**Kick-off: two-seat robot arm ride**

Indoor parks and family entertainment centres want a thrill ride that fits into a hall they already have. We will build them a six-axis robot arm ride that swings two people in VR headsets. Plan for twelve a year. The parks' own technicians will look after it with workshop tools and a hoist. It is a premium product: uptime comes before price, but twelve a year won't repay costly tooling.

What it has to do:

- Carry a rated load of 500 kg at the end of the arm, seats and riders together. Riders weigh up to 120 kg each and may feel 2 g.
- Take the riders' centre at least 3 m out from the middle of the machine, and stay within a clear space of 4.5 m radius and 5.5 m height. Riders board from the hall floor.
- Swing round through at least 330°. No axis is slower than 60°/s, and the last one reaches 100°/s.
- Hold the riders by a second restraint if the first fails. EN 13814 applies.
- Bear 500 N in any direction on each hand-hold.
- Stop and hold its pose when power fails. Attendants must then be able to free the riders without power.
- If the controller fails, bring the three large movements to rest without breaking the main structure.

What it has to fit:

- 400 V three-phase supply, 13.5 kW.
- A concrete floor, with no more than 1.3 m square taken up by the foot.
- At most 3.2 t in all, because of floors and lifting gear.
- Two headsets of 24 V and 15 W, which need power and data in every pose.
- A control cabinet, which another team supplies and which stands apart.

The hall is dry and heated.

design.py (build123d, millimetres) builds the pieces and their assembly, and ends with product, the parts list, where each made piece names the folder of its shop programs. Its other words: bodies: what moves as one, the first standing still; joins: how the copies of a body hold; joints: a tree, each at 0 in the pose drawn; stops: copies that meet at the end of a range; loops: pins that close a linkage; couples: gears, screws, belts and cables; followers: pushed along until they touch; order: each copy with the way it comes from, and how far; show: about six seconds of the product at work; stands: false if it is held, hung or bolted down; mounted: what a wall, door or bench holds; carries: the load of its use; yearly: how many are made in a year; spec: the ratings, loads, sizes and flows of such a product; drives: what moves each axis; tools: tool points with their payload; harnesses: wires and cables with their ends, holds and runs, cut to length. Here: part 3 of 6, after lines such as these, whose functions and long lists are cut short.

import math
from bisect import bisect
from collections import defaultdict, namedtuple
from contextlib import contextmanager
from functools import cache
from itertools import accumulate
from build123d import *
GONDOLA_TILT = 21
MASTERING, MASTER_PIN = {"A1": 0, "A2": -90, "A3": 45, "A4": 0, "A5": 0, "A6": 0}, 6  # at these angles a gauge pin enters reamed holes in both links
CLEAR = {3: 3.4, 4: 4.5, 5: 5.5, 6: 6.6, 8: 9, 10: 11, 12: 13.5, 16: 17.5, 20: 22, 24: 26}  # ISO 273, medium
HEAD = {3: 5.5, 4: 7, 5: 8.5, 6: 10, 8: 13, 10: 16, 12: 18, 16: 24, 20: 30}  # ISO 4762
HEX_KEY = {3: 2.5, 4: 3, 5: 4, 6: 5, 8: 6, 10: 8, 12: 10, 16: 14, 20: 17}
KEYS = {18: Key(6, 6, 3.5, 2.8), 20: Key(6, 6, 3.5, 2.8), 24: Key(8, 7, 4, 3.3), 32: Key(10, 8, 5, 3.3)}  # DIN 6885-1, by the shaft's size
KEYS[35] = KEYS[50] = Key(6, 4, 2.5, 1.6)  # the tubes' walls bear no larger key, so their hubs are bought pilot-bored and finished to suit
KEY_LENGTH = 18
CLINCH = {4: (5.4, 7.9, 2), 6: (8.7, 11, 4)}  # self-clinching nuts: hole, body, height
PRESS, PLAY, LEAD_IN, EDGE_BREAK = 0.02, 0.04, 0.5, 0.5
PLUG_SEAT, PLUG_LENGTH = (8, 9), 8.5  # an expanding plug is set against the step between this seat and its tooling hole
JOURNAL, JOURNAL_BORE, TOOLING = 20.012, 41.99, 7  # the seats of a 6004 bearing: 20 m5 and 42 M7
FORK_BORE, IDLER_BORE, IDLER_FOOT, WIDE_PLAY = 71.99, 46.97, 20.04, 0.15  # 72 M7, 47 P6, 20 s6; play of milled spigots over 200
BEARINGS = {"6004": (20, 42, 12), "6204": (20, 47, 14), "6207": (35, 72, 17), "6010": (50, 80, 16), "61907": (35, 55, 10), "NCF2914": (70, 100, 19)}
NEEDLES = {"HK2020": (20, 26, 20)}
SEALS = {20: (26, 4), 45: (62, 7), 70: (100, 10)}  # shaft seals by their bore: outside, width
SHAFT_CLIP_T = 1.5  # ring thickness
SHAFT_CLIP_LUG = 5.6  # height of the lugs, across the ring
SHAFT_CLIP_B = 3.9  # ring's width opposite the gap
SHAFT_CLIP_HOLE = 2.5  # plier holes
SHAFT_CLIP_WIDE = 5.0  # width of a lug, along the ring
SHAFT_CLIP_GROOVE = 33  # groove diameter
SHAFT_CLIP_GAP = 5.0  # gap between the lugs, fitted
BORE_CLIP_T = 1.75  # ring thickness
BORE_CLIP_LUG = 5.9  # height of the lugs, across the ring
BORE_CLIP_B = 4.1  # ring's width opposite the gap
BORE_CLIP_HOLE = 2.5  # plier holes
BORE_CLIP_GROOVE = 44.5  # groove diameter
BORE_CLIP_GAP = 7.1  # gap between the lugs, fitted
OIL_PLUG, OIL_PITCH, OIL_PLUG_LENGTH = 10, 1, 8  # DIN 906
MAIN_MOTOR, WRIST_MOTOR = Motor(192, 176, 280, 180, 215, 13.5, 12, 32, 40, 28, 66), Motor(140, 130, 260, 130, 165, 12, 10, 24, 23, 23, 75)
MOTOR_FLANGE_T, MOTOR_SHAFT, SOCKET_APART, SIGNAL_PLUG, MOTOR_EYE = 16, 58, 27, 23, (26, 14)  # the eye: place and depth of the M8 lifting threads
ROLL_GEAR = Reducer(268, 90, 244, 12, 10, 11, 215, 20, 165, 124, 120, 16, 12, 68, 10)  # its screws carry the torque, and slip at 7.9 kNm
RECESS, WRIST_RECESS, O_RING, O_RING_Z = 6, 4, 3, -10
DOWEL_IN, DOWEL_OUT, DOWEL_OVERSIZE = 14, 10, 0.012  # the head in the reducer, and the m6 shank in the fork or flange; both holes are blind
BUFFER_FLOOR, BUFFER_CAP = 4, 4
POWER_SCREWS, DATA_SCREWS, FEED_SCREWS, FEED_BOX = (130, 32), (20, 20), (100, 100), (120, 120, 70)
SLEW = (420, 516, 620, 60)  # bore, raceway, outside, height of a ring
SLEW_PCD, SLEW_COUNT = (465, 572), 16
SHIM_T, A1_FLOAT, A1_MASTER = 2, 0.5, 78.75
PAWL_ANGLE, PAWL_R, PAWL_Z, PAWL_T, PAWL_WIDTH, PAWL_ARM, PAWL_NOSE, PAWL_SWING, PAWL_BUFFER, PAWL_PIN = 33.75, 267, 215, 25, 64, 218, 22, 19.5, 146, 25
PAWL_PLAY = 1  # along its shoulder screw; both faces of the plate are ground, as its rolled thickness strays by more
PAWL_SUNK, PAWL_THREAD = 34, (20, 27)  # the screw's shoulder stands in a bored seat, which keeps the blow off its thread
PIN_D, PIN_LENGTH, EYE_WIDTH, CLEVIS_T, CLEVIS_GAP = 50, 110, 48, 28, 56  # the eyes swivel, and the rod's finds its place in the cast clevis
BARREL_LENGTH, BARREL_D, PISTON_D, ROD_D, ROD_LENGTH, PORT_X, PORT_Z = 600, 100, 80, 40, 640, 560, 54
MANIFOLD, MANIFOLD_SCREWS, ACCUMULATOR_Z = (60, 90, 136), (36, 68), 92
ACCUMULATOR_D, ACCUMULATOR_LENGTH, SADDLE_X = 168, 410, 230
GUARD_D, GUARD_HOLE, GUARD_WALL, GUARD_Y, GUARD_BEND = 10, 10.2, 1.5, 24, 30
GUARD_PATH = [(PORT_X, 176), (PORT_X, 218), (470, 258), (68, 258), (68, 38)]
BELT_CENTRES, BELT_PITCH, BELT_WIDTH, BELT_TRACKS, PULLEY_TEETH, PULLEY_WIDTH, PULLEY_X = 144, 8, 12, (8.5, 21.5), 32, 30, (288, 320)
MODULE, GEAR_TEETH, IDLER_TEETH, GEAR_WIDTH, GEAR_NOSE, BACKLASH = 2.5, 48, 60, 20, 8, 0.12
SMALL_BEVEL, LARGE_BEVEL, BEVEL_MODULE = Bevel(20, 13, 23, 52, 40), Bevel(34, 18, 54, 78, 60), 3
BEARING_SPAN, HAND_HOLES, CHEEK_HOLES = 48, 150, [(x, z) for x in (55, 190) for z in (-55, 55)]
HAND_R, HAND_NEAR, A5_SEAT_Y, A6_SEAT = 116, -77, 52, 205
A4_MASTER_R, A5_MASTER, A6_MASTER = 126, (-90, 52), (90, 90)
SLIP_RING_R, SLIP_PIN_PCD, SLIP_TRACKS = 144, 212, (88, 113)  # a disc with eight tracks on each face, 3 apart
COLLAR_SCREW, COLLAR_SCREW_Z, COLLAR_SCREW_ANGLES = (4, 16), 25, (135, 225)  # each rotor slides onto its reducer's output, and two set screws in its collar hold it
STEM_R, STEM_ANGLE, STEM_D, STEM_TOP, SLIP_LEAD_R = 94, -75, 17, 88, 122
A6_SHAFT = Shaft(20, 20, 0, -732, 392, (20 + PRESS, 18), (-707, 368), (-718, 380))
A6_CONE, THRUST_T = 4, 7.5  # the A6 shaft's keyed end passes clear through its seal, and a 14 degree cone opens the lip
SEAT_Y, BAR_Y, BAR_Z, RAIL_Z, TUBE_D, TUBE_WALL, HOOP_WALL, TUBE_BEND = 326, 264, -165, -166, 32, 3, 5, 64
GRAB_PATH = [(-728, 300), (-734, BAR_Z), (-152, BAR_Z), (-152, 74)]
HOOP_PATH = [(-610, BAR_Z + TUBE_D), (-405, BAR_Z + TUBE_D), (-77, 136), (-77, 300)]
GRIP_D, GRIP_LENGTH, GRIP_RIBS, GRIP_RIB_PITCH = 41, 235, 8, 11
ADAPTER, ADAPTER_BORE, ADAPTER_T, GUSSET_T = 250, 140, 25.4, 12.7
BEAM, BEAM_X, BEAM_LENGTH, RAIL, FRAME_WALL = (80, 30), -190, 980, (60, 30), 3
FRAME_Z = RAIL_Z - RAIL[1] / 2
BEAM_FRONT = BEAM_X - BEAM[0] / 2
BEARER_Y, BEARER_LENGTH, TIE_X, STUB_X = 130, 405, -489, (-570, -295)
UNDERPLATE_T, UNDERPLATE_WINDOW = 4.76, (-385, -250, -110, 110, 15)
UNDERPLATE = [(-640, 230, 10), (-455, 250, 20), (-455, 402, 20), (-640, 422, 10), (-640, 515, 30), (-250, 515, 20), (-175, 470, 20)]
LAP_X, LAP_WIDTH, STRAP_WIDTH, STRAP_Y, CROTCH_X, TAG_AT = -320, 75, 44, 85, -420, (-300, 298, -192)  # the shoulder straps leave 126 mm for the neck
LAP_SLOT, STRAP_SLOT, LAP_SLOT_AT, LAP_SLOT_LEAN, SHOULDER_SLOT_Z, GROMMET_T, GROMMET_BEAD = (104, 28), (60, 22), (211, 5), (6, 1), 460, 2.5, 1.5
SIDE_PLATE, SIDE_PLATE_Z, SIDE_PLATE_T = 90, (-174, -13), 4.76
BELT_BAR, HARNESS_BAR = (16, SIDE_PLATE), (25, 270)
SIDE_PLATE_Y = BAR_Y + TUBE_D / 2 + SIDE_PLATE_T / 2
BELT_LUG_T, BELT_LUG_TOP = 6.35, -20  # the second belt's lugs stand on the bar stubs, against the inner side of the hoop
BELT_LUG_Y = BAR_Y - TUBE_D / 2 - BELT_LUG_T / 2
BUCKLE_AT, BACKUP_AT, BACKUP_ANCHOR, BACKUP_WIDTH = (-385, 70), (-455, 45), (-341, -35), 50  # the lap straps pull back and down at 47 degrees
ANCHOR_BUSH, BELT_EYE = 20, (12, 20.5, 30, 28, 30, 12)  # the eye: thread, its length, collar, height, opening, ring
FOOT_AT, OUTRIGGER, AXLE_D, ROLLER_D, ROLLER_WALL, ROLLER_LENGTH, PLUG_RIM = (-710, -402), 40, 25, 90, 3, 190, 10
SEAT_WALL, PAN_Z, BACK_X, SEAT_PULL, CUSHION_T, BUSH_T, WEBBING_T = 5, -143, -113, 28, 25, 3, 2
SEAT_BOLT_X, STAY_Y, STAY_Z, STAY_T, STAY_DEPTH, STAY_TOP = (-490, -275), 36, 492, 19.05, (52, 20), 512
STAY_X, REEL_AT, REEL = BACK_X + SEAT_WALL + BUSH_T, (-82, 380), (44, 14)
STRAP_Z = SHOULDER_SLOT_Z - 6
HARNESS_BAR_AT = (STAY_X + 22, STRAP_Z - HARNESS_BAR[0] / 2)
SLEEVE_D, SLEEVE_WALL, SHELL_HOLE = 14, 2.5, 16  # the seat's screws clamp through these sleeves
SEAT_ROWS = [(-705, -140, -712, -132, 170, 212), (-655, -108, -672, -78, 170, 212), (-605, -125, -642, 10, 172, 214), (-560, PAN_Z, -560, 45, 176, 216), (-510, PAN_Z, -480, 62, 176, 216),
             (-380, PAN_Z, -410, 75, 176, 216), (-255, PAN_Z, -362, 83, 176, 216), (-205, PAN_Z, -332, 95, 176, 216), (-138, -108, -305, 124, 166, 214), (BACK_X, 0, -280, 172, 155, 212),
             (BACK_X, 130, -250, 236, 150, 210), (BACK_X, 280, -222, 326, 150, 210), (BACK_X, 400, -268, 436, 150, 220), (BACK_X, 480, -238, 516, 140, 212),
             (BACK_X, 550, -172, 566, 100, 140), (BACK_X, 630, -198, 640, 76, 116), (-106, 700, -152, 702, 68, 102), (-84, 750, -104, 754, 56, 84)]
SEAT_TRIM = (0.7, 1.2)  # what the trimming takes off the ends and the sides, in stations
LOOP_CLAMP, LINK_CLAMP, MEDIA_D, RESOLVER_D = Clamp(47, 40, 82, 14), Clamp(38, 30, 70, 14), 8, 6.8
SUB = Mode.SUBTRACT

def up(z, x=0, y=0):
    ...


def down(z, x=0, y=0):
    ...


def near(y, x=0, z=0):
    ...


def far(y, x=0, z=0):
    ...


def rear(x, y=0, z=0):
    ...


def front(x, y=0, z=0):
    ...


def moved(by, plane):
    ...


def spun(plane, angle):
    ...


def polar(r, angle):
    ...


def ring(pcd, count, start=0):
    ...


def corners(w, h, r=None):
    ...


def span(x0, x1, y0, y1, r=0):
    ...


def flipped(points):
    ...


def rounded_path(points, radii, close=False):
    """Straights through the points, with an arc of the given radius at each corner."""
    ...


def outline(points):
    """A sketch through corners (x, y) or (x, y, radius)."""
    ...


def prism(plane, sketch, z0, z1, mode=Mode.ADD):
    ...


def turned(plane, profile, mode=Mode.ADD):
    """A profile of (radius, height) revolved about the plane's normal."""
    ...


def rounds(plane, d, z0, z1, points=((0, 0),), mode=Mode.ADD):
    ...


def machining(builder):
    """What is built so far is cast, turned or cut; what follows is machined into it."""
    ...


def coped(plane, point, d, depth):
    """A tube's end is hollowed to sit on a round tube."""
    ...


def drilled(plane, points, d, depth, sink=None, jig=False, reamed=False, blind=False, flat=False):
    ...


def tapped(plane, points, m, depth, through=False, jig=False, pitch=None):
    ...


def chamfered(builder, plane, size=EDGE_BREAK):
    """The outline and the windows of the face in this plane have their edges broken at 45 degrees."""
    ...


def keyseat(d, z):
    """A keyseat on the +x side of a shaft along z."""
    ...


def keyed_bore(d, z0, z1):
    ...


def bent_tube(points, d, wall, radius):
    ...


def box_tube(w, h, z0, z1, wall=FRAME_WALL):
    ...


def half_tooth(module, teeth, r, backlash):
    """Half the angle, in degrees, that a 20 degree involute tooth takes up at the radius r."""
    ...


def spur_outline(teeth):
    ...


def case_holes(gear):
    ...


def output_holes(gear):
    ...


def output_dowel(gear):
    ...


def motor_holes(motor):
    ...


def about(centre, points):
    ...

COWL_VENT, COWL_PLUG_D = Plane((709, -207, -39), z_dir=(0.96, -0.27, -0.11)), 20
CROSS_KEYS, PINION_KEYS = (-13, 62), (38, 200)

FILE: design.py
def make_gusset():
    edge = lambda x, z: tuple(Vector(x, z).rotate(Axis.Z, -GONDOLA_TILT))[:2]
    x0, x1, top, (x, z) = BEAM_FRONT + 3, BEAM_FRONT + BEAM[0], FRAME_Z + BEAM[1], HOOP_PATH[-1]
    with BuildPart() as gusset:
        prism(up(0), [(x0, top), (x1, top), (x1, FRAME_Z), (x1 + 45, FRAME_Z, 30), (*edge(0, -130), 60), (*edge(0, 130), 8), (x + 22, z - 2), (x - 22, z - 2), (x - 22, z - 25, 30),
                      (*edge(-50, 115), 60), (-100, -45, 80), (-150, -85, 60), (-195, top + 18, 40), (x0, top + 8)], 0, GUSSET_T)
        rounds(up(0, x, z), TUBE_D, 0, GUSSET_T, mode=SUB)
    return gusset.part


def frame_tube(length, holes=(), bush=None):
    with BuildPart() as tube:
        box_tube(*RAIL, 0, length)
        with machining(tube):
            if holes:
                drilled(near(-RAIL[1] / 2), [(0, z) for z in holes], CLEAR[8], RAIL[1], jig=True)
                drilled(near(-RAIL[1] / 2), [(0, z) for z in holes], SLEEVE_D + 0.5, FRAME_WALL, jig=True)
            if bush:
                drilled(near(-RAIL[1] / 2), [(0, bush)], ANCHOR_BUSH, RAIL[1], jig=True)
    return tube.part


def make_rear_beam():
    with BuildPart() as beam:
        prism(up(0), corners(*BEAM), 0, BEAM_LENGTH)
    return beam.part


def make_bearer():
    return frame_tube(BEARER_LENGTH, [BEAM_FRONT - x for x in SEAT_BOLT_X], BEAM_FRONT - LAP_X)


TIE_LENGTH = 2 * BEARER_Y - RAIL[0]


def make_cross_tie():
    return frame_tube(TIE_LENGTH)


def make_anchor_tie():
    return frame_tube(TIE_LENGTH, bush=TIE_LENGTH / 2)


def make_anchor_bush():
    with BuildPart() as bush:
        rounds(up(0), ANCHOR_BUSH, 0, RAIL[1])
        with machining(bush):
            tapped(down(0), [(0, 0)], BELT_EYE[0], RAIL[1], through=True, jig=True)
    return bush.part


def make_bar_stub():
    reach = BAR_Y - BEARER_Y - RAIL[0] / 2
    with BuildPart() as stub:
        box_tube(*RAIL, 0, reach - 7)
        with machining(stub):
            for face, side in ((rear, 1), (front, -1)):
                coped(face(side * RAIL[0] / 2, z=reach), (BAR_Z - RAIL_Z, 0), TUBE_D, RAIL[0] / 2)
    return stub.part


OUTRIGGER_LENGTH = (FRAME_Z - FOOT_AT[1]) * math.sqrt(2)


def make_outrigger():
    with BuildPart() as tube:
        box_tube(OUTRIGGER, OUTRIGGER, -28, OUTRIGGER_LENGTH + OUTRIGGER)
        split(bisect_by=Plane((0, 0, OUTRIGGER_LENGTH), z_dir=(1, 0, -1)))
        with machining(tube):
            drilled(near(-OUTRIGGER / 2), [(0, 0)], AXLE_D, OUTRIGGER, jig=True)
    return tube.part


AXLE_HALF = OUTRIGGER / 2 + 2 * PLUG_RIM + ROLLER_LENGTH - 1  # short, so that its end screws clamp each roller between its plugs


def make_foot_axle():
    with BuildPart() as axle:
        rounds(up(0), AXLE_D, -AXLE_HALF, AXLE_HALF)
        with machining(axle):
            for plane in (up(AXLE_HALF), down(-AXLE_HALF)):
                tapped(plane, [(0, 0)], 8, 20, jig=True)
    return axle.part


def make_foot_roller():
    with BuildPart() as roller:
        turned(up(0), span(ROLLER_D / 2 - ROLLER_WALL, ROLLER_D / 2, 0, ROLLER_LENGTH))
    return roller.part


def make_roller_plug():
    r, bore = ROLLER_D / 2 - ROLLER_WALL - 0.3, AXLE_D / 2 + 0.25
    with BuildPart() as plug:
        turned(up(0), [(bore, 0), (ROLLER_D / 2 - 2, 0), (ROLLER_D / 2, 2), (ROLLER_D / 2, PLUG_RIM), (r, PLUG_RIM), (r, 27), (r - 1, 28), (bore, 28)])
    return plug.part


GRAB_POINTS = [(x, 0, z) for x, z in GRAB_PATH]
INNER_GRAB_POINTS = [*GRAB_POINTS[:2], (BEAM_FRONT, *GRAB_POINTS[1][1:])]
HOOP_POINTS = [(x, -BAR_Y, z) for x, z in HOOP_PATH] + [(x, BAR_Y, z) for x, z in HOOP_PATH[::-1]]


HOOP_SLOPE = (Vector(HOOP_POINTS[2]) - Vector(HOOP_POINTS[1])).normalized()


def make_grab_bar():
    cope = Plane(GRAB_POINTS[-1], (0, 1, 0), HOOP_SLOPE)
    with BuildPart() as bar:
        bent_tube(GRAB_POINTS, TUBE_D, TUBE_WALL, TUBE_BEND)
        with machining(bar):
            coped(cope.offset(TUBE_D / 2), (0, cope.to_local_coords(Vector(HOOP_POINTS[1])).Y - 1), TUBE_D + 2, 1.75 * TUBE_D)
    return bar.part


def make_inner_grab_bar():
    with BuildPart() as bar:  # it ends on the beam
        bent_tube(INNER_GRAB_POINTS, TUBE_D, TUBE_WALL, TUBE_BEND)
    return bar.part


def make_side_hoop():
    with BuildPart() as hoop:
        bent_tube(HOOP_POINTS, TUBE_D, HOOP_WALL, TUBE_BEND)
    return hoop.part


def make_side_plate():
    with BuildPart() as plate:
        prism(up(0), span(LAP_X - SIDE_PLATE / 2, LAP_X + SIDE_PLATE / 2, *SIDE_PLATE_Z, 2), 0, SIDE_PLATE_T)
        rounds(up(0), CLEAR[8], 0, SIDE_PLATE_T, [BACKUP_ANCHOR], SUB)  # a key reaches the belt lug's screw here
    return plate.part


def round_bar(d, length):
    with BuildPart() as bar:
        rounds(up(0), d, -length / 2, length / 2)
    return bar.part


def make_belt_lug():
    with BuildPart() as lug:
        prism(up(0), span(LAP_X - SIDE_PLATE / 2, LAP_X + SIDE_PLATE / 2, FRAME_Z + RAIL[1], BELT_LUG_TOP, 2), 0, BELT_LUG_T)
        rounds(up(0), CLEAR[8], 0, BELT_LUG_T, [BACKUP_ANCHOR], SUB)
    return lug.part


def make_belt_bar():
    return round_bar(*BELT_BAR)


def make_harness_bar():
    return round_bar(*HARNESS_BAR)


def make_pull_tag():
    with BuildPart() as tag:
        prism(up(0), span(-11, 11, -72, 10, 6), 0, WEBBING_T)
        rounds(up(0), CLEAR[4], 0, WEBBING_T, [(0, 0), (0, -60)], SUB)
    return tag.part


def make_back_stay():
    (root, tip), (x, z) = (STAY_X + depth for depth in STAY_DEPTH), HOOP_PATH[-1]
    with BuildPart() as stay:  # it sits astride the hoop
        prism(up(0), [(STAY_X, z + 2), (root, z + 2), (root, z + 25, 40), (root - 8, STRAP_Z + 2, 20), (tip, STAY_Z - 20, 12), (tip, STAY_TOP, 9),
                      (STAY_X, STAY_TOP, 9)], -STAY_T / 2, STAY_T / 2)
        rounds(up(0, x, z), TUBE_D, -STAY_T, STAY_T, mode=SUB)
        with machining(stay):
            drilled(front(STAY_X, STAY_Z), [(0, 0)], CLEAR[8], STAY_DEPTH[1], jig=True)
            drilled(up(STAY_T / 2), [HARNESS_BAR_AT], HARNESS_BAR[0], STAY_T, jig=True)
            tapped(down(-STAY_T / 2), flipped([REEL_AT]), 6, 10, jig=True)
    return stay.part


def sleeve(bore, d, z0, z1):
    with BuildPart() as part:
        turned(up(0), span(bore / 2, d / 2, z0, z1))
    return part.part


def make_seat_sleeve():
    return sleeve(SLEEVE_D - 2 * SLEEVE_WALL, SLEEVE_D, FRAME_Z + FRAME_WALL - PAN_Z, 0)


def make_back_sleeve():
    return sleeve(SLEEVE_D - 2 * SLEEVE_WALL, SLEEVE_D, -SEAT_WALL - BUSH_T, 0)


SEAT_BOLTS = [(x, side * BEARER_Y) for x in SEAT_BOLT_X for side in (-1, 1)]
BACK_BOLTS = [(-STAY_Y, 0), (STAY_Y, 0)]
SEAT_BACK = front(BACK_X, z=STAY_Z)
SEAT_MOULD = moved(Rot(0, SEAT_PULL, 0), rear(0))
BELT_EYES = [spun(down(FRAME_Z - UNDERPLATE_T, LAP_X, y), angle) for y, angle in ((-BEARER_Y, 90), (BEARER_Y, -90), (0, 180))]  # x points along the strap
# The belts' slots, in the middle of the shell's wall
LAP_SLOTS = [moved(Pos(LAP_X, side * LAP_SLOT_AT[0], LAP_SLOT_AT[1]) * Rot(-side * LAP_SLOT_LEAN[0], 0, -side * LAP_SLOT_LEAN[1]), face(0)) for side, face in ((-1, near), (1, far))]
STRAP_SLOTS = [*(front(BACK_X + SEAT_WALL / 2, y, SHOULDER_SLOT_Z) for y in (-STRAP_Y, STRAP_Y)), spun(up(PAN_Z - SEAT_WALL / 2, CROTCH_X), 90)]


def belt_slot(size, wider=0):
    return corners(size[0] + 2 * wider, size[1] + 2 * wider, 10 + wider)


def make_underplate():
    with BuildPart() as plate:
        prism(up(0), UNDERPLATE + flipped(UNDERPLATE[::-1]), 0, UNDERPLATE_T)
        prism(up(0), span(*UNDERPLATE_WINDOW), 0, UNDERPLATE_T, SUB)
        rounds(up(0), CLEAR[8], 0, UNDERPLATE_T, about((0, SEAT_Y), SEAT_BOLTS) + about((0, -SEAT_Y), SEAT_BOLTS), SUB)
        for y in (-SEAT_Y, SEAT_Y):
            rounds(up(0, y=y), CLEAR[BELT_EYE[0]], 0, UNDERPLATE_T, [(eye.origin.X, eye.origin.Y) for eye in BELT_EYES], SUB)
            prism(spun(up(0, CROTCH_X, y), 90), belt_slot(STRAP_SLOT), 0, UNDERPLATE_T, SUB)
        with machining(plate):  # the riders' legs and the straps meet these edges
            for plane in (up(UNDERPLATE_T), down(0)):
                chamfered(plate, plane)
    return plate.part


def steered(points):
    """The Bezier poles of the smooth curve that these points steer."""
    p = [points[0] * 2 - points[1], *points]
    return [q for a, b, c in zip(p, p[1:], p[2:]) for q in ((a + b * 4 + c) / 6, (b * 2 + c) / 3, (b + c * 2) / 3)] + [points[-1]]


def through(a, b, c, d):
    """The Bezier poles of the curve through four points."""
    return [a, (a * -5 + b * 18 - c * 9 + d * 2) / 6, (a * 2 - b * 9 + c * 18 - d * 5) / 6, d]


@cache
def seat_sheet():
    """The rider's side of the seat, as formed and not yet trimmed: strips of patches from its front edge to its top."""
    net = []
    for x, z, rim_x, rim_z, floor, rim in SEAT_ROWS:
        half = [(0.45 * floor, 0), (0.85 * floor, 0), (floor, 0), (0.45 * floor + 0.55 * rim, 0.1), (rim - 8, 0.6), (rim - 2, 0.96), (rim + 14, 1.03), (rim + 32, 0.99), (rim + 52, 0.95)]
        net.append(steered([Vector(x + (rim_x - x) * f, y, z + (rim_z - z) * f) for y, f in [(-y, f) for y, f in half[::-1]] + [(0, 0)] + half]))
    net = [steered(line) for line in zip(*net)]
    return [[Face.make_bezier_surface([line[j:j + 4] for line in net[i:i + 4]]) for j in range(0, len(net[0]) - 1, 3)] for i in range(0, len(net) - 1, 3)]


def seat_edge():
    """Points round the seat's trimmed edge."""
    (ends, sides), sheet = SEAT_TRIM, seat_sheet()
    loop = outline(span(sides, len(sheet) - sides, ends, len(sheet[0]) - ends, 1)).outer_wire()
    return [sheet[int(u)][int(v)].position_at(u % 1, v % 1) for u, v, _ in (loop @ (k / 100) for k in range(100))]

def make_seat_shell():
    sheet, thirds, skin = seat_sheet(), (0, 1 / 3, 2 / 3, 1), []
    for i, strip in enumerate(sheet):
        for j, face in enumerate(strip):
            inner, outer = ([through(*line) for line in zip(*[through(*[face.position_at(u, v) + face.normal_at(u, v) * t for u in thirds]) for v in thirds])] for t in (0, SEAT_WALL))
            rims = [[inner[k], outer[k]] for k, last in ((0, 0), (3, len(sheet) - 1)) if i == last]
            rims += [[[line[k] for line in net] for net in (inner, outer)] for k, last in ((0, 0), (3, len(strip) - 1)) if j == last]
            skin += [Face.make_bezier_surface(net) for net in (inner, outer, *rims)]
    edge = Edge.make_spline([Vector(tuple(SEAT_MOULD.to_local_coords(p))[:2]) for p in seat_edge()], periodic=True)
    with BuildPart() as shell:
        add(Solid(Shell(skin)))
        prism(SEAT_MOULD, Face(Wire([edge])), -700, 100, Mode.INTERSECT)
        prism(near(0, LAP_X, LAP_SLOT_AT[1]), belt_slot(LAP_SLOT), -BAR_Y, BAR_Y, SUB)
        for plane in STRAP_SLOTS:
            prism(plane, belt_slot(STRAP_SLOT), -SEAT_WALL, SEAT_WALL, SUB)
        with machining(shell):
            drilled(up(PAN_Z + 0.5), SEAT_BOLTS, SHELL_HOLE, SEAT_WALL + 1, jig=True)
            drilled(SEAT_BACK.offset(0.5), BACK_BOLTS, SHELL_HOLE, SEAT_WALL + 1, jig=True)
    return shell.part


def cushion(points, slot=None):
    with BuildPart() as pad:
        prism(up(0), points, 0, CUSHION_T)
        if slot:
            prism(slot, belt_slot(STRAP_SLOT, 8), 0, CUSHION_T, SUB)
    return pad.part


def make_seat_cushion():
    half = [(-535, 100, 20), (-462, 100, 8), (-462, 152, 20), (-335, 152, 20), (-335, 98, 8), (-225, 98, 20)]
    return cushion(half + flipped(half[::-1]), spun(up(0, CROTCH_X), 90))


def make_back_cushion():
    return cushion(corners(260, 380, 40))


def make_lumbar_pad():
    return cushion(corners(250, 260, 40))  # it sets the pelvis forward under the lap straps


# ======== Bought units
def motor_housing(m):
    """Flange face on z = 0, the shaft toward -z, two angled sockets on the +x side."""
    def octagon(w, cut):
        return [(sx * a, sy * b, 4) for sx, sy in ((1, 1), (-1, 1), (-1, -1), (1, -1)) for a, b in ((w / 2, w / 2 - cut), (w / 2 - cut, w / 2))[::sx * sy]]

    cut = m.body - (m.pcd / 2 - 13) * math.sqrt(2)
    with BuildPart() as housing:
        prism(up(0), corners(m.flange, m.flange, 0.12 * m.flange), 0, MOTOR_FLANGE_T)
        rounds(up(0), m.hole, 0, MOTOR_FLANGE_T, motor_holes(m), SUB)
        rounds(up(0), m.pilot - PLAY, -4, 0)
        prism(up(0), octagon(m.body - 10, cut - 6), MOTOR_FLANGE_T, m.length - 30)
        for z0, z1 in ((MOTOR_FLANGE_T, 50), (m.length - 105, m.length - 85), (m.length - 60, m.length - 24)):  # end shields and brake housing
            prism(up(0), octagon(m.body, cut), z0, z1)
        prism(up(0), corners(0.84 * m.body, 0.62 * m.body, 0.2 * m.body), m.length - 24, m.length - 4)  # resolver cap
        fillet(housing.edges().group_by(Axis.Z)[-1], 6)
        turned(up(m.length), [(0, -5), (22, -5), (17, 0), (0, 0)])
        prism(up(m.length - 24), span(-0.19 * m.body, 0.19 * m.body, -0.46 * m.body, -0.29 * m.body, 4), 0, 12)  # lid over the brake's terminals
        cap_screws = corners(0.5 * m.body, 0.8 * m.body)
        rounds(up(m.length - 24), HEAD[6], 0, 6, cap_screws)
        rounds(up(m.length - 24), HEX_KEY[6], 2, 6, cap_screws, SUB)
        for y, plug in ((-SOCKET_APART, m.plug), (SOCKET_APART, SIGNAL_PLUG)):
            prism(rear(m.body / 2 - 2, y, m.length - 40), corners(plug + 5, 28, 5), 0, m.socket_out + plug / 2 + 4)
            rounds(up(m.length, m.body / 2 + m.socket_out, y), plug, -m.socket_back, -50)
        for face, side in ((near, -1), (far, 1)):
            rounds(face(side * m.body / 2, z=MOTOR_EYE[0]), 8, -MOTOR_EYE[1], 0, mode=SUB)
        r, bore = m.shaft / 2 + 0.03, 0.27 * m.body + 1
        turned(up(0), [(0, -4), (r, -4), (r, 34), (bore, 34), (bore, m.length - 104), (r, m.length - 104), (r, m.length - 88), (0.38 * m.body, m.length - 88), (0.38 * m.body, m.length - 42),
                       (27, m.length - 42), (27, m.length - 12), (0, m.length - 12)], SUB)  # stator bore, rooms for brake and resolver
    return housing.part


def motor_rotor(m):
    r, key = m.shaft / 2, KEYS[m.shaft]
    with BuildPart() as rotor:
        turned(up(0), [(0, -MOTOR_SHAFT), (r - 1, -MOTOR_SHAFT), (r, 1 - MOTOR_SHAFT), (r, 34.1), (0.27 * m.body, 34.1), (0.27 * m.body, m.length - 104.1), (r, m.length - 104.1),
                       (r, m.length - 44), (9, m.length - 44), (9, m.length - 15), (0, m.length - 15)])
        prism(rear(r), span(-key.width / 2, key.width / 2, 3 - MOTOR_SHAFT, -15, key.width / 2 - 0.1), -key.seat, key.height - key.seat)  # its key
    return rotor.part


def motor_brake(m):
    return sleeve(m.shaft + 1, 0.76 * m.body, m.length - 88, m.length - 46)


def motor_resolver(m):
    return sleeve(19, 54, m.length - 38, m.length - 16)


def carrier_profile(g, gap):
    """The outline along which the output turns in the case: the cycloid discs, between two main bearings where the unit has them."""
    r, low = g.spigot / 2 - 20 + gap, 8 - g.back - gap
    return [(0, low), (r, low), (r, low + 6), (r + 8, low + 6), (r + 8, g.flange - 10 + gap), (r, g.flange - 10 + gap), (r, g.flange + 1)]


def reducer_case(g, slip_ring=False, gap=0.05):
    r = (g.spigot - PLAY) / 2
    with BuildPart() as case:
        turned(up(0), [(g.input / 2 + 0.5, -g.back), (r - 1, -g.back), (r, 1 - g.back), (r, 0), (g.od / 2, 0), (g.od / 2, g.flange, 2), (g.input / 2 + 0.5, g.flange)])
        turned(up(O_RING_Z), span(g.spigot / 2 - 0.8 * O_RING, r + 1, -2, 2), SUB)
        turned(up(0), [*carrier_profile(g, gap), (0, g.flange + 1)], SUB)
        rounds(up(0), CLEAR[g.screw], 0, g.flange, case_holes(g), SUB)
        if g.sunk:
            rounds(up(g.flange), HEAD[g.screw] + 2, -g.sunk, 0, case_holes(g), SUB)
        if slip_ring:
            rounds(up(g.flange), 5, -10, 0, ring(SLIP_PIN_PCD, 4), SUB)
        if g is ROLL_GEAR:  # its rim is scalloped at the screws, and its end ring shows a seam
            rounds(up(g.flange), HEAD[g.screw] + 4, -g.sunk + 1, 0, ring(g.od - 8, g.count, 180 / g.count), SUB)
            for z in (20, g.flange - 24):
                turned(up(z), span(g.od / 2 - 1, g.od / 2 + 1, 0, 2), SUB)
            rounds(up(g.flange, y=A4_MASTER_R), MASTER_PIN, -12, 0, mode=SUB)
    return case.part


def reducer_output(g, motor_seat=False):
    r = g.input / 2 + 0.05
    with BuildPart() as output:
        turned(up(0), [*carrier_profile(g, 0), ((g.output - PLAY) / 2, g.flange + 1), ((g.output - PLAY) / 2, g.height - 1), (g.output / 2 - 1, g.height), (0, g.height)])
        turned(up(0), [(0, -g.back), (r, -g.back), (r, 9.9), (r + 5, 9.9), (r + 5, 24.1), (r, 24.1), (r, g.height), (0, g.height)], SUB)
        rounds(up(g.height), g.out_screw, -2 * g.out_screw - 2, 0, output_holes(g), SUB)
        if g.dowel:
            rounds(up(g.height), g.dowel, -DOWEL_IN - 0.5, 0, output_dowel(g), SUB)
        if motor_seat:
            rounds(up(g.height), MAIN_MOTOR.pilot, -5, 0, mode=SUB)
            rounds(up(g.height), 12, -24, 0, motor_holes(MAIN_MOTOR), SUB)
    return output.part


def reducer_input(g, z0, z1, bore=None, stub=0):
    with BuildPart() as shaft:
        rounds(up(0), g.input, z0, z1)
        rounds(up(0), g.input + 8, 10, 24)  # the sun gear
        if bore:
            keyed_bore(*bore)
        if stub:
            rounds(up(0), JOURNAL, z1, z1 + stub)
            keyseat(20, z1 + CROSS_KEYS[1] - BEARING_SPAN)
            rounds(up(z1 + stub), 8, -16, 0, mode=SUB)
    return shaft.part


def o_ring(bore, cord):
    with BuildPart() as seal:
        Torus((bore + cord) / 2, cord / 2)
    return seal.part


def slewing_ring(outer):
    bore, race, od, h = SLEW
    r, z, edge = (race / 2 + 0.05, 5, od / 2) if outer else (race / 2, 0, bore / 2)
    with BuildPart() as part:
        turned(up(0), [(edge, z), (r, z), (r, 22), (r + 10, 32), (r, 42), (r, z + h), (edge, z + h)])
        rounds(up(0), CLEAR[16], z, z + h, ring(SLEW_PCD[outer], SLEW_COUNT), SUB)
        if not outer:
            rounds(up(h), 26, -17, 0, ring(SLEW_PCD[0], SLEW_COUNT), SUB)
            rounds(up(h), MASTER_PIN, -12, 0, [polar(SLEW_PCD[0] / 2, A1_MASTER - MASTERING["A1"])], SUB)
    return part.part


def bearing_ring(name, outer):
    d, od, w = BEARINGS[name]
    r, edge = d / 2 + 0.17 * (od - d) + 0.04 * outer, (od if outer else d) / 2
    with BuildPart() as part:
        turned(up(0), [(edge, 0, 0.6), (r, 0), (r, w / 2 - 2), (r + 2, w / 2), (r, w / 2 + 2), (r, w), (edge, w, 0.6)])
        for z in (0, w - 0.5) * outer:  # the seals lie back from the faces
            rounds(up(z), od - 0.3 * (od - d), 0, 0.5, mode=SUB)
    return part.part


def needle_bearing(name):
    d, od, w = NEEDLES[name]
    return sleeve(d + PLAY, od + 2 * PRESS, 0, w)  # a drawn cup is oversize until it is pressed in


def shaft_seal(d):
    """Its back lies on z = 0, and its lip faces the oil."""
    (od, w), r = SEALS[d], d / 2
    rim, t = od / 2 + 0.1, (od - d) / 8
    with BuildPart() as seal:
        turned(up(0), [(r + 0.5, 0), (rim, 0), (rim, w), (rim - t, w), (rim - t, w / 3), (r + 1.5 * t, w / 3), (r + 1.5 * t, 0.9 * w), (r + 0.5, 0.9 * w), (r - 0.2, 0.7 * w), (r + 0.5, 0.4 * w)])
    return seal.part


def make_shaft_clip_ring():
    inner = SHAFT_CLIP_GROOVE / 2  # it sits on the groove's floor
    across = SHAFT_CLIP_GAP / 2 + SHAFT_CLIP_WIDE / 2  # from the middle to a plier hole
    with BuildPart() as ring:
        with BuildSketch() as flat:
            with Locations((0, 0.2 * SHAFT_CLIP_B)):
                Circle(inner + 0.8 * SHAFT_CLIP_B)  # off centre: the ring thins towards its lugs
            with Locations((-across, -0.6 * inner), (across, -0.6 * inner)):
                Rectangle(SHAFT_CLIP_WIDE, inner + SHAFT_CLIP_LUG, align=(Align.CENTER, Align.MAX))
            Circle(inner + SHAFT_CLIP_LUG, mode=Mode.INTERSECT)
            Circle(inner, mode=Mode.SUBTRACT)
            Rectangle(SHAFT_CLIP_GAP, inner + 2 * SHAFT_CLIP_LUG, align=(Align.CENTER, Align.MAX), mode=Mode.SUBTRACT)
            fillet(flat.vertices(), 0.15 * SHAFT_CLIP_B)
            down = math.sqrt((inner + SHAFT_CLIP_LUG - SHAFT_CLIP_HOLE) ** 2 - across**2)
            with Locations((-across, -down), (across, -down)):
                Circle(SHAFT_CLIP_HOLE / 2, mode=Mode.SUBTRACT)  # for the pliers
        extrude(amount=SHAFT_CLIP_T)
    return ring.part


def make_bore_clip_ring():
    outer = BORE_CLIP_GROOVE / 2  # it presses on the groove's floor
    reach, across = outer - BORE_CLIP_LUG + BORE_CLIP_HOLE, BORE_CLIP_GAP / 2 + BORE_CLIP_HOLE  # a plier hole from the middle of the ring, and of the gap
    turn = math.asin(across / reach)
    with BuildPart() as ring:
        with BuildSketch() as flat:
            Circle(outer + BORE_CLIP_B)
            with Locations((0, -0.2 * BORE_CLIP_B)):
                Circle(outer - 0.8 * BORE_CLIP_B, mode=Mode.SUBTRACT)  # off centre: the ring thins towards its lugs
            with Locations(Location((0, 0, 0), (0, 0, math.degrees(turn)))):
                with Locations((-BORE_CLIP_GAP / 4, -outer)):
                    Rectangle(2 * BORE_CLIP_HOLE + BORE_CLIP_GAP / 2, 2 * BORE_CLIP_LUG)
            mirror(about=Plane.YZ)
            Circle(outer, mode=Mode.INTERSECT)
            Rectangle(BORE_CLIP_GAP, 2 * outer, align=(Align.CENTER, Align.MAX), mode=Mode.SUBTRACT)
            fillet(flat.vertices(), 0.2 * BORE_CLIP_B)
            with Locations(*[(side * across, -reach * math.cos(turn)) for side in (-1, 1)]):
                Circle(BORE_CLIP_HOLE / 2, mode=Mode.SUBTRACT)  # for the pliers
        extrude(amount=BORE_CLIP_T)
    return ring.part


def make_oil_plug():
    with BuildPart() as plug:
        rounds(up(0), OIL_PLUG, -OIL_PLUG_LENGTH, 0)
        prism(up(0), hexagon(5), -4, 0, SUB)
    return plug.part


def bevel_gear(b, bore):
    """A straight mitre gear with its apex at the origin and its hub toward +z."""
    pitch_r, s = BEVEL_MODULE * b.teeth / 2, math.sqrt(0.5)
    heel = lambda h: (pitch_r + h * s, pitch_r - h * s)  # on the back cone, h above the pitch cone
    toe = lambda h: tuple(v * (1 - b.face * s / pitch_r) for v in heel(h))
    flank = []
    for h in (-1.2, -0.4, 0.3, 1.2):
        r, z = heel(h * BEVEL_MODULE)
        flank.append((r / z, 180 / b.teeth - half_tooth(BEVEL_MODULE, b.teeth / s, pitch_r / s + h * BEVEL_MODULE, BACKLASH) / s))
    small, large = ([Vector(*polar(r, a), 1) * z for r, a in flank + flipped(flank[::-1])] for z in (10, pitch_r + 6))
    sides = [(small[k - 1], small[k], large[k], large[k - 1]) for k in range(len(small))]
    gap = Solid(Shell([Face(Wire.make_polygon(points)) for points in (small, large, *sides)]))
    low = heel(-2.6 * BEVEL_MODULE)
    with BuildPart() as gear:
        turned(up(0), [(0, b.front), (min(toe(-5)[0] - 1, 26), b.front), toe(-5), toe(BEVEL_MODULE), heel(BEVEL_MODULE), low, (b.hub / 2, low[1] + 6), (b.hub / 2, b.back - 2),
                       (bore / 2 + b.shoulder, b.back - 2), (bore / 2 + b.shoulder, b.back), (0, b.back)])
        add([Rot(0, 0, (k + 0.25) * 360 / b.teeth) * gap for k in range(b.teeth)], mode=SUB)
        keyed_bore(bore, 0, b.back)
    return gear.part


def make_spur_gear():
    """Both trains run at 19 m/s, which takes flanks that are ground after hardening."""
    tip, top = MODULE * (GEAR_TEETH / 2 + 1), GEAR_NOSE + GEAR_WIDTH
    with BuildPart() as gear:
        turned(up(0), [(10.5, 0), (14.5, 0), (14.5, GEAR_NOSE), (tip, GEAR_NOSE), (tip, top), (10, top), (10, 0.5)])
        prism(up(0), spur_outline(GEAR_TEETH), 0, top, Mode.INTERSECT)
        keyed_bore(20, 0, top)
    return gear.part


def make_idler_gear():
    tip, d, width = MODULE * (IDLER_TEETH / 2 + 1), IDLER_BORE, BEARINGS["6204"][2]
    with BuildPart() as gear:
        turned(up(0), [(20, 0), (tip, 0), (tip, GEAR_WIDTH), (d / 2 + 0.5, GEAR_WIDTH), (d / 2, GEAR_WIDTH - 0.5), (d / 2, GEAR_WIDTH - width), (20, GEAR_WIDTH - width)])
        prism(up(0), spur_outline(IDLER_TEETH), 0, GEAR_WIDTH, Mode.INTERSECT)
    return gear.part


PULLEY_R = PULLEY_TEETH * BELT_PITCH / (2 * math.pi)


def pulley(bore, hub=0, turn=0, nose=0, bearing=None):
    """bearing: the size of the one that it carries, and the height of its seat's floor."""
    with BuildPart() as wheel:
        with BuildSketch():
            Circle(PULLEY_R - 0.7)
            with PolarLocations(PULLEY_R - 1.6, PULLEY_TEETH, 180 / PULLEY_TEETH + turn):
                Circle(2.7, mode=SUB)
        extrude(amount=PULLEY_WIDTH)
        if hub:
            rounds(up(PULLEY_WIDTH), 56, 0, hub)
        if bearing:  # only the shafts' pulleys have flanges; a motor's slides into its belts
            for z in (0, PULLEY_WIDTH - 1.5):
                rounds(up(z), 88, 0, 1.5)
            rounds(up(0), BEARINGS[bearing[0]][1] - PRESS, bearing[1], PULLEY_WIDTH + hub, mode=SUB)
        if nose:
            rounds(up(0), bore + 9, -nose, 0)
        keyed_bore(bore, -nose, PULLEY_WIDTH + hub)
    return wheel.part


def make_toothed_belt():
    with BuildPart() as belt:
        with BuildSketch():
            SlotCenterToCenter(BELT_CENTRES, 2 * PULLEY_R + 3.1)
            SlotCenterToCenter(BELT_CENTRES, 2 * PULLEY_R - 1.4, mode=SUB)
            with GridLocations(BELT_PITCH, 2 * PULLEY_R - 3, BELT_CENTRES // BELT_PITCH, 2):
                Circle(2.5)
            with Locations([(x + math.copysign(BELT_CENTRES / 2, x), y) for x, y in ring(2 * PULLEY_R - 3, PULLEY_TEETH, 180 / PULLEY_TEETH)]):
                Circle(2.5)
        extrude(amount=BELT_WIDTH / 2, both=True)
    return belt.part


def make_shaft_coupling():
    with BuildPart() as coupling:
        turned(up(0), [(0, 0), (13, 0), (13, 3), (27, 3), (27, 26), (24, 26), (24, 40), (27, 40), (27, 66), (0, 66)])  # its nose bears on the bearing's inner ring
        rounds(up(0), A6_SHAFT.d + 0.4, 0, A6_CONE + 1, mode=SUB)
        keyed_bore(A6_SHAFT.seats[1] - PRESS, 0, 29)
        keyed_bore(WRIST_MOTOR.shaft - PRESS, 29, 66)
    return coupling.part


def parallel_key(size):
    with BuildPart() as key:
        with BuildSketch(Plane((-size.seat, 0, 0), (0, 0, 1), (1, 0, 0))):
            SlotOverall(KEY_LENGTH, size.width + PRESS)  # tight in its P9 seat
        extrude(amount=size.height)
    return key.part


def slip_ring_stator(lug):
    with BuildPart() as stator:
        turned(up(0), span(SLIP_TRACKS[0] - 2, HAND_R, 0, 20))
        if lug:
            prism(up(0), span(HAND_R - 2, SLIP_RING_R + 12, -14, 14, 1), 0, 19)
        else:  # a low blister, from whose back the lead comes
            prism(up(0), [(100, -58), (SLIP_LEAD_R + 12, 0, 30), (100, 58)], 0, 15)
        turned(up(0), span(0, SLIP_TRACKS[1] + 0.1, 8.4, 11.6), SUB)
        rounds(up(0), 2 * SLIP_TRACKS[0], 0, 2, mode=SUB)
        rounds(up(0), 5 + PRESS, -8, 0, ring(SLIP_PIN_PCD, 2))
    return stator.part


COLLAR_PORTS = [moved(Rot(0, 0, angle), rear((ROLL_GEAR.output - PLAY) / 2, z=COLLAR_SCREW_Z)) for angle in COLLAR_SCREW_ANGLES]  # where the screws' tips bear


def slip_ring_rotor(lug):
    r, collar = (ROLL_GEAR.output + 2 * PLAY) / 2, 100 if lug else HAND_R
    with BuildPart() as rotor:
        turned(up(0), [(r, 2), (SLIP_TRACKS[0] - 2.1, 2), (SLIP_TRACKS[0] - 2.1, 21), (collar, 21), (collar, 29), (r, 29)])
        turned(up(0), span(r, SLIP_TRACKS[1], 8.5, 11.5))
        for port in COLLAR_PORTS:
            rounds(port, COLLAR_SCREW[0], -1, collar - r + 1, mode=SUB)
        if lug:
            prism(up(0), span(92, SLIP_RING_R + 12, -14, 14, 5), 21, 29)
        else:
            rounds(up(0, STEM_R), STEM_D, 29, STEM_TOP)
    return rotor.part


def make_cylinder_barrel():
    """The rear eye lies at the origin, the rod leaves along +x."""
    with BuildPart() as barrel:
        turned(rear(0), [(0, 58), (BARREL_D / 2, 58, 8), (BARREL_D / 2, BARREL_LENGTH, 4), (0, BARREL_LENGTH)])
        prism(near(0), span(-46, 80, -46, 46, 45), -EYE_WIDTH / 2, EYE_WIDTH / 2)
        prism(up(0, PORT_X), corners(MANIFOLD[0] + 10, BARREL_D + 8, 6), -PORT_Z, PORT_Z)
        rounds(up(0, GUARD_PATH[-1][0], GUARD_Y), 22, 20, PORT_Z)
        prism(rear(SADDLE_X), span(-30, 30, 30, 70), -12, 12)  # saddle and band for the accumulator
        rounds(rear(SADDLE_X, z=PORT_Z + ACCUMULATOR_Z), ACCUMULATOR_D + 4, -12, 12)
        rounds(rear(SADDLE_X, z=PORT_Z + ACCUMULATOR_Z), ACCUMULATOR_D + 0.2, -12, 12, mode=SUB)
        rounds(near(0), PIN_D, -EYE_WIDTH, EYE_WIDTH, mode=SUB)
        rounds(rear(0), PISTON_D, 72, PORT_X - 10, mode=SUB)
        rounds(rear(0), ROD_D + 10, PORT_X - 10, PORT_X + 10, mode=SUB)
        rounds(rear(0), ROD_D + 0.06, PORT_X, BARREL_LENGTH, mode=SUB)
        rounds(up(0, PORT_X), 14, 0, PORT_Z, mode=SUB)
        rounds(up(PORT_Z, PORT_X), 10, -24, 0, corners(*MANIFOLD_SCREWS), SUB)
        rounds(up(0, GUARD_PATH[-1][0], GUARD_Y), GUARD_HOLE, GUARD_PATH[-1][1], PORT_Z, mode=SUB)
    return barrel.part


def make_cylinder_rod():
    with BuildPart() as rod:
        rounds(rear(0), ROD_D, -ROD_LENGTH, -30)
        rounds(rear(0), PISTON_D - 0.06, -ROD_LENGTH, 40 - ROD_LENGTH)
        rounds(near(0), 88, -EYE_WIDTH / 2, EYE_WIDTH / 2)
        rounds(near(0), PIN_D, -EYE_WIDTH, EYE_WIDTH, mode=SUB)
    return rod.part


def make_accumulator():
    r, end = ACCUMULATOR_D / 2, ACCUMULATOR_LENGTH + 41
    with BuildPart() as vessel:
        turned(up(0), [(0, -22), (16.5, -22), (16.5, 0), (26, 0), (26, 40), (36, 40), (36, 50), (r, 70, 66), (r, end - 20, 66), (30, end), (9, end), (9, end + 24), (14, end + 24),
                       (14, end + 58, 4), (0, end + 58)])
        prism(up(end), hexagon(32), 0, 12)  # the gas valve's lock nut, under its cap
        prism(up(0), hexagon(55), 4, 20)
        turned(up(0), [(0, -22), (8, -22), (8, 60), (r - 8, 78, 60), (r - 8, end - 28, 60), (0, end - 10)], SUB)
    return vessel.part


def make_pressure_gauge():
    with BuildPart() as gauge:
        turned(up(0), [(0, -12), (6, -12), (6, 0), (10, 0), (10, 16), (32, 16, 3), (32, 44), (29, 44), (29, 42), (0, 42)])
    return gauge.part


def make_fill_valve():
    with BuildPart() as valve:
        turned(up(0), [(0, -12), (6, -12), (6, 0), (8, 0), (8, 14), (10, 14), (10, 36, 2), (0, 36)])
        prism(up(0), hexagon(19), 0, 8)
    return valve.part


def make_bursting_plug():
    with BuildPart() as plug:
        rounds(up(0), 12, -12, 0)
        prism(up(0), hexagon(19), 0, 12)
        turned(up(12), [(0, 0), (5, 0), (5, 8), (9, 8), (9, 2), (10.5, 2), (10.5, 10, 2), (0, 10)])  # the cap turns the jet back onto the block
        rounds(up(0), 6, 3, 19.5, mode=SUB)
        rounds(rear(0, z=17), 4, -6, 6, mode=SUB)
    return plug.part


def eye_bolt(m, length, collar, height, eye, cord):
    with BuildPart() as bolt:  # DIN 580
        turned(up(0), [(0, -length), (m / 2 - 1.5, -length), (m / 2, 1.5 - length), (m / 2, 0), (collar / 2, 0), (collar / 2, 6), (5, height - eye / 2 - 3), (0, height - eye / 2 - 3)])
        with Locations(near(0, z=height)):
            Torus((eye + cord) / 2, cord / 2)
    return bolt.part


def conduit_clamp(c):
    r = c.d / 2 + 9
    with BuildPart() as clamp:
        prism(up(0), corners(c.screws + 18, 26), 0, c.foot)
        prism(near(0), [(-r, 0), (r, 0), (r, c.height + r + 1, r - 1), (-r, c.height + r + 1, r - 1)], -13, 13)
        rounds(near(0, z=c.height), c.d, -13, 13, mode=SUB)
        rounds(up(0), CLEAR[6], 0, c.foot, ring(c.screws, 2), SUB)
    return clamp.part


def make_cowl_plug():
    r = COWL_PLUG_D / 2
    with BuildPart() as plug:
        turned(up(0), [(0, -8), (r - 1, -8), (r + 0.3, -6), (r + 0.3, 0), (r + 4, 0), (r + 3, 2), (r - 2, 2), (r - 3, -4), (0, -4)])
    return plug.part


CLIP_EYE = (14, 0, 7)


def make_cable_clip():
    with BuildPart() as clip:
        prism(up(0), span(-7.5, CLIP_EYE[0], -7.5, 7.5), 0, 2)
        rounds(near(0, CLIP_EYE[0], CLIP_EYE[2]), MEDIA_D + 5.6, -7.5, 7.5)
        rounds(near(0, CLIP_EYE[0], CLIP_EYE[2]), MEDIA_D, -7.5, 7.5, mode=SUB)
        rounds(up(0), 6.4, 0, 2, mode=SUB)
    return clip.part


def hexagon(flats):
    return ring(flats / math.cos(math.pi / 6), 6)


def make_cable_gland():
    with BuildPart() as gland:
        turned(up(0), [(0, -6), (8, -6), (8, 0), (8.5, 0), (8.5, 21, 3), (0, 21)])
        prism(up(0), hexagon(18), 0, 5)
        prism(up(0), hexagon(18), 9, 16)
        rounds(up(0), RESOLVER_D, -6, 21, mode=SUB)
    return gland.part


def nut(m, flats, height):
    with BuildPart() as part:
        prism(up(0), hexagon(flats), 0, height)
        rounds(up(0), m, 0, height, mode=SUB)
    return part.part


def make_lock_nut():
    with BuildPart() as part:
        prism(up(0), hexagon(13), 0, 6.8)
        turned(up(6.8), [(0, 0), (6.1, 0), (5.2, 2.4), (0, 2.4)])
        rounds(up(0), 8, 0, 9.2, mode=SUB)
    return part.part


def clinch_nut(m):
    hole, d, height = CLINCH[m]
    with BuildPart() as part:
        turned(up(0), [(m / 2, -0.9), (hole / 2, -0.9), (hole / 2, 0), (d / 2, 0), (d / 2, height), (m / 2, height)])
    return part.part


def make_power_inlet():
    with BuildPart() as inlet:
        prism(up(0), corners(142, 44, 4), 0, 5)
        prism(up(0), corners(110, 34, 4), -22, 28)
        prism(up(0), corners(104, 28, 2), 10, 28, SUB)
        rounds(up(0), CLEAR[4], 0, 5, corners(*POWER_SCREWS), SUB)
    return inlet.part


def make_data_inlet():
    with BuildPart() as inlet:
        prism(up(0), corners(27, 27, 3), 0, 3)
        turned(up(0), [(0, -14), (10, -14), (10, 0), (11, 0), (11, 22), (9, 22), (9, 8), (0, 8)])
        rounds(up(0), CLEAR[3], 0, 3, corners(*DATA_SCREWS), SUB)
    return inlet.part


def make_feed_box():
    with BuildPart() as box:
        prism(up(0), corners(*FEED_BOX[:2], 8), 0, FEED_BOX[2])
        fillet(box.edges().group_by(Axis.Z)[-1], 4)
        rounds(up(0), 20, -10, 0)
        rounds(near(-FEED_BOX[1] / 2, z=45), 23, 0, 20)  # M23 socket for the cable from the media rack
        rounds(up(0), CLEAR[4], 0, 5, corners(*FEED_SCREWS), SUB)
        rounds(up(0), 10, 5, FEED_BOX[2], corners(*FEED_SCREWS), SUB)
    return box.part


def make_grip():
    with BuildPart() as grip:
        turned(up(0), [(0, 0), (TUBE_D / 2 - 0.2, 0), (TUBE_D / 2 - 0.2, -GRIP_LENGTH), (GRIP_D / 2, -GRIP_LENGTH, 3), (GRIP_D / 2, 8, 12), (0, 8)])
        for k in range(1, GRIP_RIBS + 1):
            turned(up(k * GRIP_RIB_PITCH - GRIP_LENGTH), [(GRIP_D / 2 + 1, -3), (GRIP_D / 2 - 2, 0, 1.5), (GRIP_D / 2 + 1, 3)], SUB)
    return grip.part


PLUG_RIBS, RIB_T, RIB_GRIP = (-4, -7, -10), 1.5, 0.5


def tube_plug(w, h):
    wall = FRAME_WALL
    with BuildPart() as plug:
        prism(up(0), corners(w, h, wall + 1), 0, 4)
        prism(up(0), corners(w - 2 * wall - 3, h - 2 * wall - 3, 1.5), -12, 0)
        for z in PLUG_RIBS:
            prism(up(z), corners(w - 2 * (wall - RIB_GRIP), h - 2 * (wall - RIB_GRIP), 1.5), 0, RIB_T)
    return plug.part


def round_plug(d, wall):
    bore = d - 2 * wall
    with BuildPart() as plug:
        turned(up(0), [(0, -12), (bore / 2 - 1.5, -12), (bore / 2 - 1.5, 0), (d / 2 - 0.2, 0), (d / 2 - 0.2, BUFFER_CAP, 3), (0, BUFFER_CAP)])
        for z in PLUG_RIBS:
            rounds(up(z), bore + 2 * RIB_GRIP, 0, RIB_T)
        rounds(up(0), bore - 8, -12, 0, mode=SUB)
    return plug.part


def make_sealing_plug():
    """As set: its ball has spread the serrated sleeve into the wall of the hole."""
    with BuildPart() as plug:
        rounds(up(0), PLUG_SEAT[0], 0, PLUG_LENGTH)
        for z in (1, 2.5, 4):
            rounds(up(z), PLUG_SEAT[0] + 0.3, 0, 1)
    return plug.part


def belt_grommet(size, groove=SEAT_WALL):
    with BuildPart() as grommet:
        prism(up(0), belt_slot(size, 0.4), -groove / 2, groove / 2)
        prism(up(groove / 2), belt_slot(size, GROMMET_T), 0, GROMMET_T)
        prism(down(-groove / 2), belt_slot(size, GROMMET_BEAD), 0, GROMMET_T)  # the bead that is pushed through the slot
        prism(up(0), belt_slot(size, -GROMMET_T), -groove, groove, SUB)
    return grommet.part


BUCKLE_SOCKET = up(385, -54, STRAP_Y - 12)


def strap(points):
    """The side outline of webbing that lies along these points, on their right hand. At a point with a radius it turns left over a bar."""
    radii, points = [p[2] if len(p) > 2 else 0 for p in points], [Vector(p[:2]) for p in points]
    ways = [(b - a).normalized().rotate(Axis.Z, -90) for a, b in zip(points, points[1:])]
    outer = [p + (a + b) * (WEBBING_T / (1 + a.dot(b))) for p, a, b in zip(points, ways[:1] + ways, ways + ways[-1:])]
    return [(p.X, p.Y, r) for p, r in zip(points, radii)] + [(p.X, p.Y, r and r + WEBBING_T) for p, r in zip(outer, radii)][::-1]


def worn_strap(plane, points, width):
    """Webbing that wanders sideways as it goes: points are those of its middle line, in the plane and off it."""
    side = strap([p[:2] for p in points])
    add(Solid.make_loft([plane * Wire.make_polygon([(*a[:2], z - width / 2), (*b[:2], z - width / 2), (*b[:2], z + width / 2), (*a[:2], z + width / 2)])
                         for a, b, (_, _, z) in zip(side, side[::-1], points)], ruled=True))


ACROSS_SEAT = ((1, rear(0)), (-1, spun(front(0), 180)))


def make_seat_belt():
    """As worn. The lap straps go out through the seat's sides and over the belt bars to their eyes, the shoulder straps over the harness bar and round the hoop.
    The buckle has no lever: a spring locks it, and only its solenoid or the operator's key opens it."""
    (x, z), (hoop_x, hoop_z), r, big = BUCKLE_AT, HOOP_PATH[-1], BELT_BAR[0] / 2, HARNESS_BAR[0] / 2
    out, top, inside, hook = SIDE_PLATE_Y + r, SIDE_PLATE_Z[1] + 2 * r, LAP_SLOT_AT[0] - 12, FRAME_Z - UNDERPLATE_T - BELT_EYE[3] + WEBBING_T / 2
    bar = (BELT_EYE[4] + BELT_EYE[5]) / 2
    lap = [(BEARER_Y + 45, hook), (BEARER_Y + 60, hook), (out, SIDE_PLATE_Z[0] - 1.8 * r, r), (out, top, r), (inside, top)]
    tail = [(hoop_x + TUBE_D / 2, hoop_z), (hoop_x + TUBE_D / 2, hoop_z + 20), (HARNESS_BAR_AT[0] + big, STRAP_Z - 20), (HARNESS_BAR_AT[0] + big, STRAP_Z, big), (BACK_X - 20, STRAP_Z)]
    crotch = [(x - 30, z + 1), (CROTCH_X, PAN_Z + 60), (CROTCH_X, FRAME_Z - 12), (LAP_X - 60, hook), (LAP_X - 45, hook)]
    with BuildPart() as belt:
        for side, across in ACROSS_SEAT:
            prism(across.offset(side * LAP_X), strap(lap), -LAP_WIDTH / 2, LAP_WIDTH / 2)
            prism(across.offset(side * LAP_X), span(out + 1, TAG_AT[1], TAG_AT[2] - 8, RAIL_Z), -LAP_WIDTH / 2 - 4, LAP_WIDTH / 2 + 4)  # adjuster
            worn_strap(across, [(inside, top, side * LAP_X), (inside - 8, top, side * LAP_X), (120, z - 12, side * (x + 20)), (60, z + 2, side * x), (0, z + 2, side * x)], LAP_WIDTH)
            y = side * STRAP_Y
            prism(near(-y), strap(tail), -STRAP_WIDTH / 2, STRAP_WIDTH / 2)
            turned(near(-y, hoop_x, hoop_z), span(TUBE_D / 2, TUBE_D / 2 + 2 * WEBBING_T, -STRAP_WIDTH / 2, STRAP_WIDTH / 2))
            prism(near(-y, hoop_x + TUBE_D / 2, hoop_z), span(-5, 5, 24, 54), -STRAP_WIDTH / 2 - 4, STRAP_WIDTH / 2 + 4)  # the three-bar slide that locks the wrap
            worn_strap(near(0), [(BACK_X - 20, STRAP_Z, y), (-235, STRAP_Z, y), (-295, STRAP_Z - 35, y), (-345, 300, 0.85 * y), (x + 20, z + 20, side * 24)], STRAP_WIDTH)
        prism(near(0), strap(crotch), -STRAP_WIDTH / 2, STRAP_WIDTH / 2)
        for eye in BELT_EYES:  # snap hooks
            prism(eye.offset(BELT_EYE[3]), span(bar - 13, 55, -15, 15, 10), -2, 2)
            rounds(eye.offset(BELT_EYE[3]), BELT_EYE[5] + 2, -2, 2, [(bar + 1, 0)], SUB)
        turned(up(z, x), [(0, 0), (42, 0), (42, 32, 8), (10, 32), (10, 35), (0, 35)])
        prism(up(z, x), corners(3, 10), 25, 35, SUB)  # keyhole
        prism(BUCKLE_SOCKET, span(-13, 8, -8, 8, 2), -25, 0)  # the lead of switch and solenoid runs up inside a strap to this socket
        for side, face in ((-1, near), (1, far)):
            rounds(face(side * TAG_AT[1], *TAG_AT[::2]), 4, -6, 0, mode=SUB)
    return belt.part

def make_backup_belt():
    """A second lap belt with anchors and a key buckle of its own, which holds the rider if the harness fails."""
    (x, z), (anchor_x, anchor_z), wall, (slot_y, slot_z) = BACKUP_AT, BACKUP_ANCHOR, BELT_LUG_Y - BELT_LUG_T / 2 - WEBBING_T, LAP_SLOT_AT
    path = [(wall, anchor_z - 12, anchor_x), (wall, anchor_z + 14, anchor_x), (wall - 9, slot_z - 18, anchor_x), (slot_y + 12, slot_z - 10, anchor_x), (slot_y - 22, slot_z - 10, anchor_x),
            (120, z - 10, x + 55), (40, z + 2, x), (0, z + 2, x)]
    with BuildPart() as belt:
        for side, across in ACROSS_SEAT:
            worn_strap(across, [(u, v, side * w) for u, v, w in path], BACKUP_WIDTH)
        prism(up(z, x), corners(BACKUP_WIDTH + 6, 76, 8), 0, 22)
        prism(up(z, x), corners(3, 10), 12, 22, SUB)  # keyhole
        rounds(near(0, *BACKUP_ANCHOR), CLEAR[8], -SIDE_PLATE_Y, SIDE_PLATE_Y, mode=SUB)
    return belt.part


HEAD_AT = Pos(-238, 0, 560) * Rot(0, -12, 0)


def make_headset():
    head = Plane(HEAD_AT)
    with BuildPart() as headset:
        prism(head, span(-178, -85, -92, 92, 40), -55, 42)  # visor
        fillet([e for e in headset.edges() if abs(e.tangent_at(0.5).dot(head.z_dir)) < 0.1], 18)
        prism(head, corners(216, 176, 86), 0, 38)  # head band
        prism(head, corners(196, 158, 78), -60, 60, SUB)
        for face, y in ((near, -80), (far, 80)):  # earphones
            turned(moved(HEAD_AT, face(y, 12, -22)), [(0, 0), (36, 0), (36, 22, 9), (0, 22)])
        prism(moved(HEAD_AT, front(-178, z=8)), corners(96, 22, 10), -3, 1, SUB)  # camera window
        prism(moved(HEAD_AT, front(-90)), [(-26, -56), (26, -56), (0, -12, 8)], 0, 50, SUB)  # room for the nose
    return headset.part


REEL_SEAT = far(STAY_Y + STAY_T / 2, *REEL_AT)


def make_tether_reel():
    """Its cord comes through a shoulder slot, and is looped round the headset's band."""
    loop, (x, z), y = moved(HEAD_AT, near(0, 103, 19)), REEL_AT, REEL_SEAT.origin.Y + REEL[1] / 2
    slot_y, slot_z = STRAP_Y - 14, SHOULDER_SLOT_Z + 3
    path = [(x - 18, y, z), (x - 18, y, slot_z), (x - 18, slot_y, slot_z), (BACK_X - 14, slot_y, slot_z), loop.from_local_coords((0, -24))]
    with BuildPart() as reel:
        turned(REEL_SEAT, [(CLEAR[6] / 2, 0), (REEL[0] / 2, 0), (REEL[0] / 2, REEL[1], 3), (CLEAR[6] / 2, REEL[1])])
        with BuildSketch(Plane(path[0])):
            Circle(1.5)
        sweep(path=rounded_path(path, [0, 6, 6, 6, 0]))
        prism(loop, span(-7, 7, -27, 21, 1), -4, 4)
        prism(loop, corners(10, 38), -4, 4, SUB)
    return reel.part


def cap_screw(m, length):
    with BuildPart() as screw:
        turned(up(0), [(0, -length), (m / 2 - 0.4, -length), (m / 2, 0.4 - length), (m / 2, 0), (HEAD[m] / 2, 0), (HEAD[m] / 2, m), (0, m)])
        prism(up(0), hexagon(HEX_KEY[m]), 0.45 * m, m, SUB)
    return screw.part


def button_screw(m, length):
    with BuildPart() as screw:
        turned(up(0), [(0, -length), (m / 2, -length), (m / 2, 0), (0.875 * m, 0), (0.875 * m, 0.1 * m), (0.7 * m, 0.35 * m), (0.42 * m, 0.55 * m), (0, 0.55 * m)])
        prism(up(0), hexagon(HEX_KEY[m] - 1), 0.15 * m, m, SUB)
    return screw.part


def set_screw(m, length):
    with BuildPart() as screw:
        turned(up(0), [(0, -length), (0.4 * m, -length), (m / 2, 0.1 * m - length), (m / 2, 0), (0, 0)])
        prism(up(0), hexagon(m / 2), -0.75 * m, 0, SUB)
    return screw.part


def make_pawl_screw():
    r, top, (m, length) = (PAWL_PIN - 2 * PLAY) / 2, PAWL_SUNK + PAWL_T + PAWL_PLAY, PAWL_THREAD
    with BuildPart() as screw:
        turned(up(0), [(0, -length), (m / 2, -length), (m / 2, 0), (r, 0), (r, top), (18, top), (18, top + 16), (0, top + 16)])
        prism(up(top), hexagon(12), 6, 16, SUB)
    return screw.part


def hex_screw(m, length, flats, head):
    with BuildPart() as bolt:
        rounds(up(0), m, -length, 0)
        prism(up(0), hexagon(flats), 0, head)
    return bolt.part


def dowel(d, length):
    with BuildPart() as pin:
        rounds(up(0), d + DOWEL_OVERSIZE, 0, length)
        chamfer(pin.edges().filter_by(GeomType.CIRCLE), 0.8)
    return pin.part
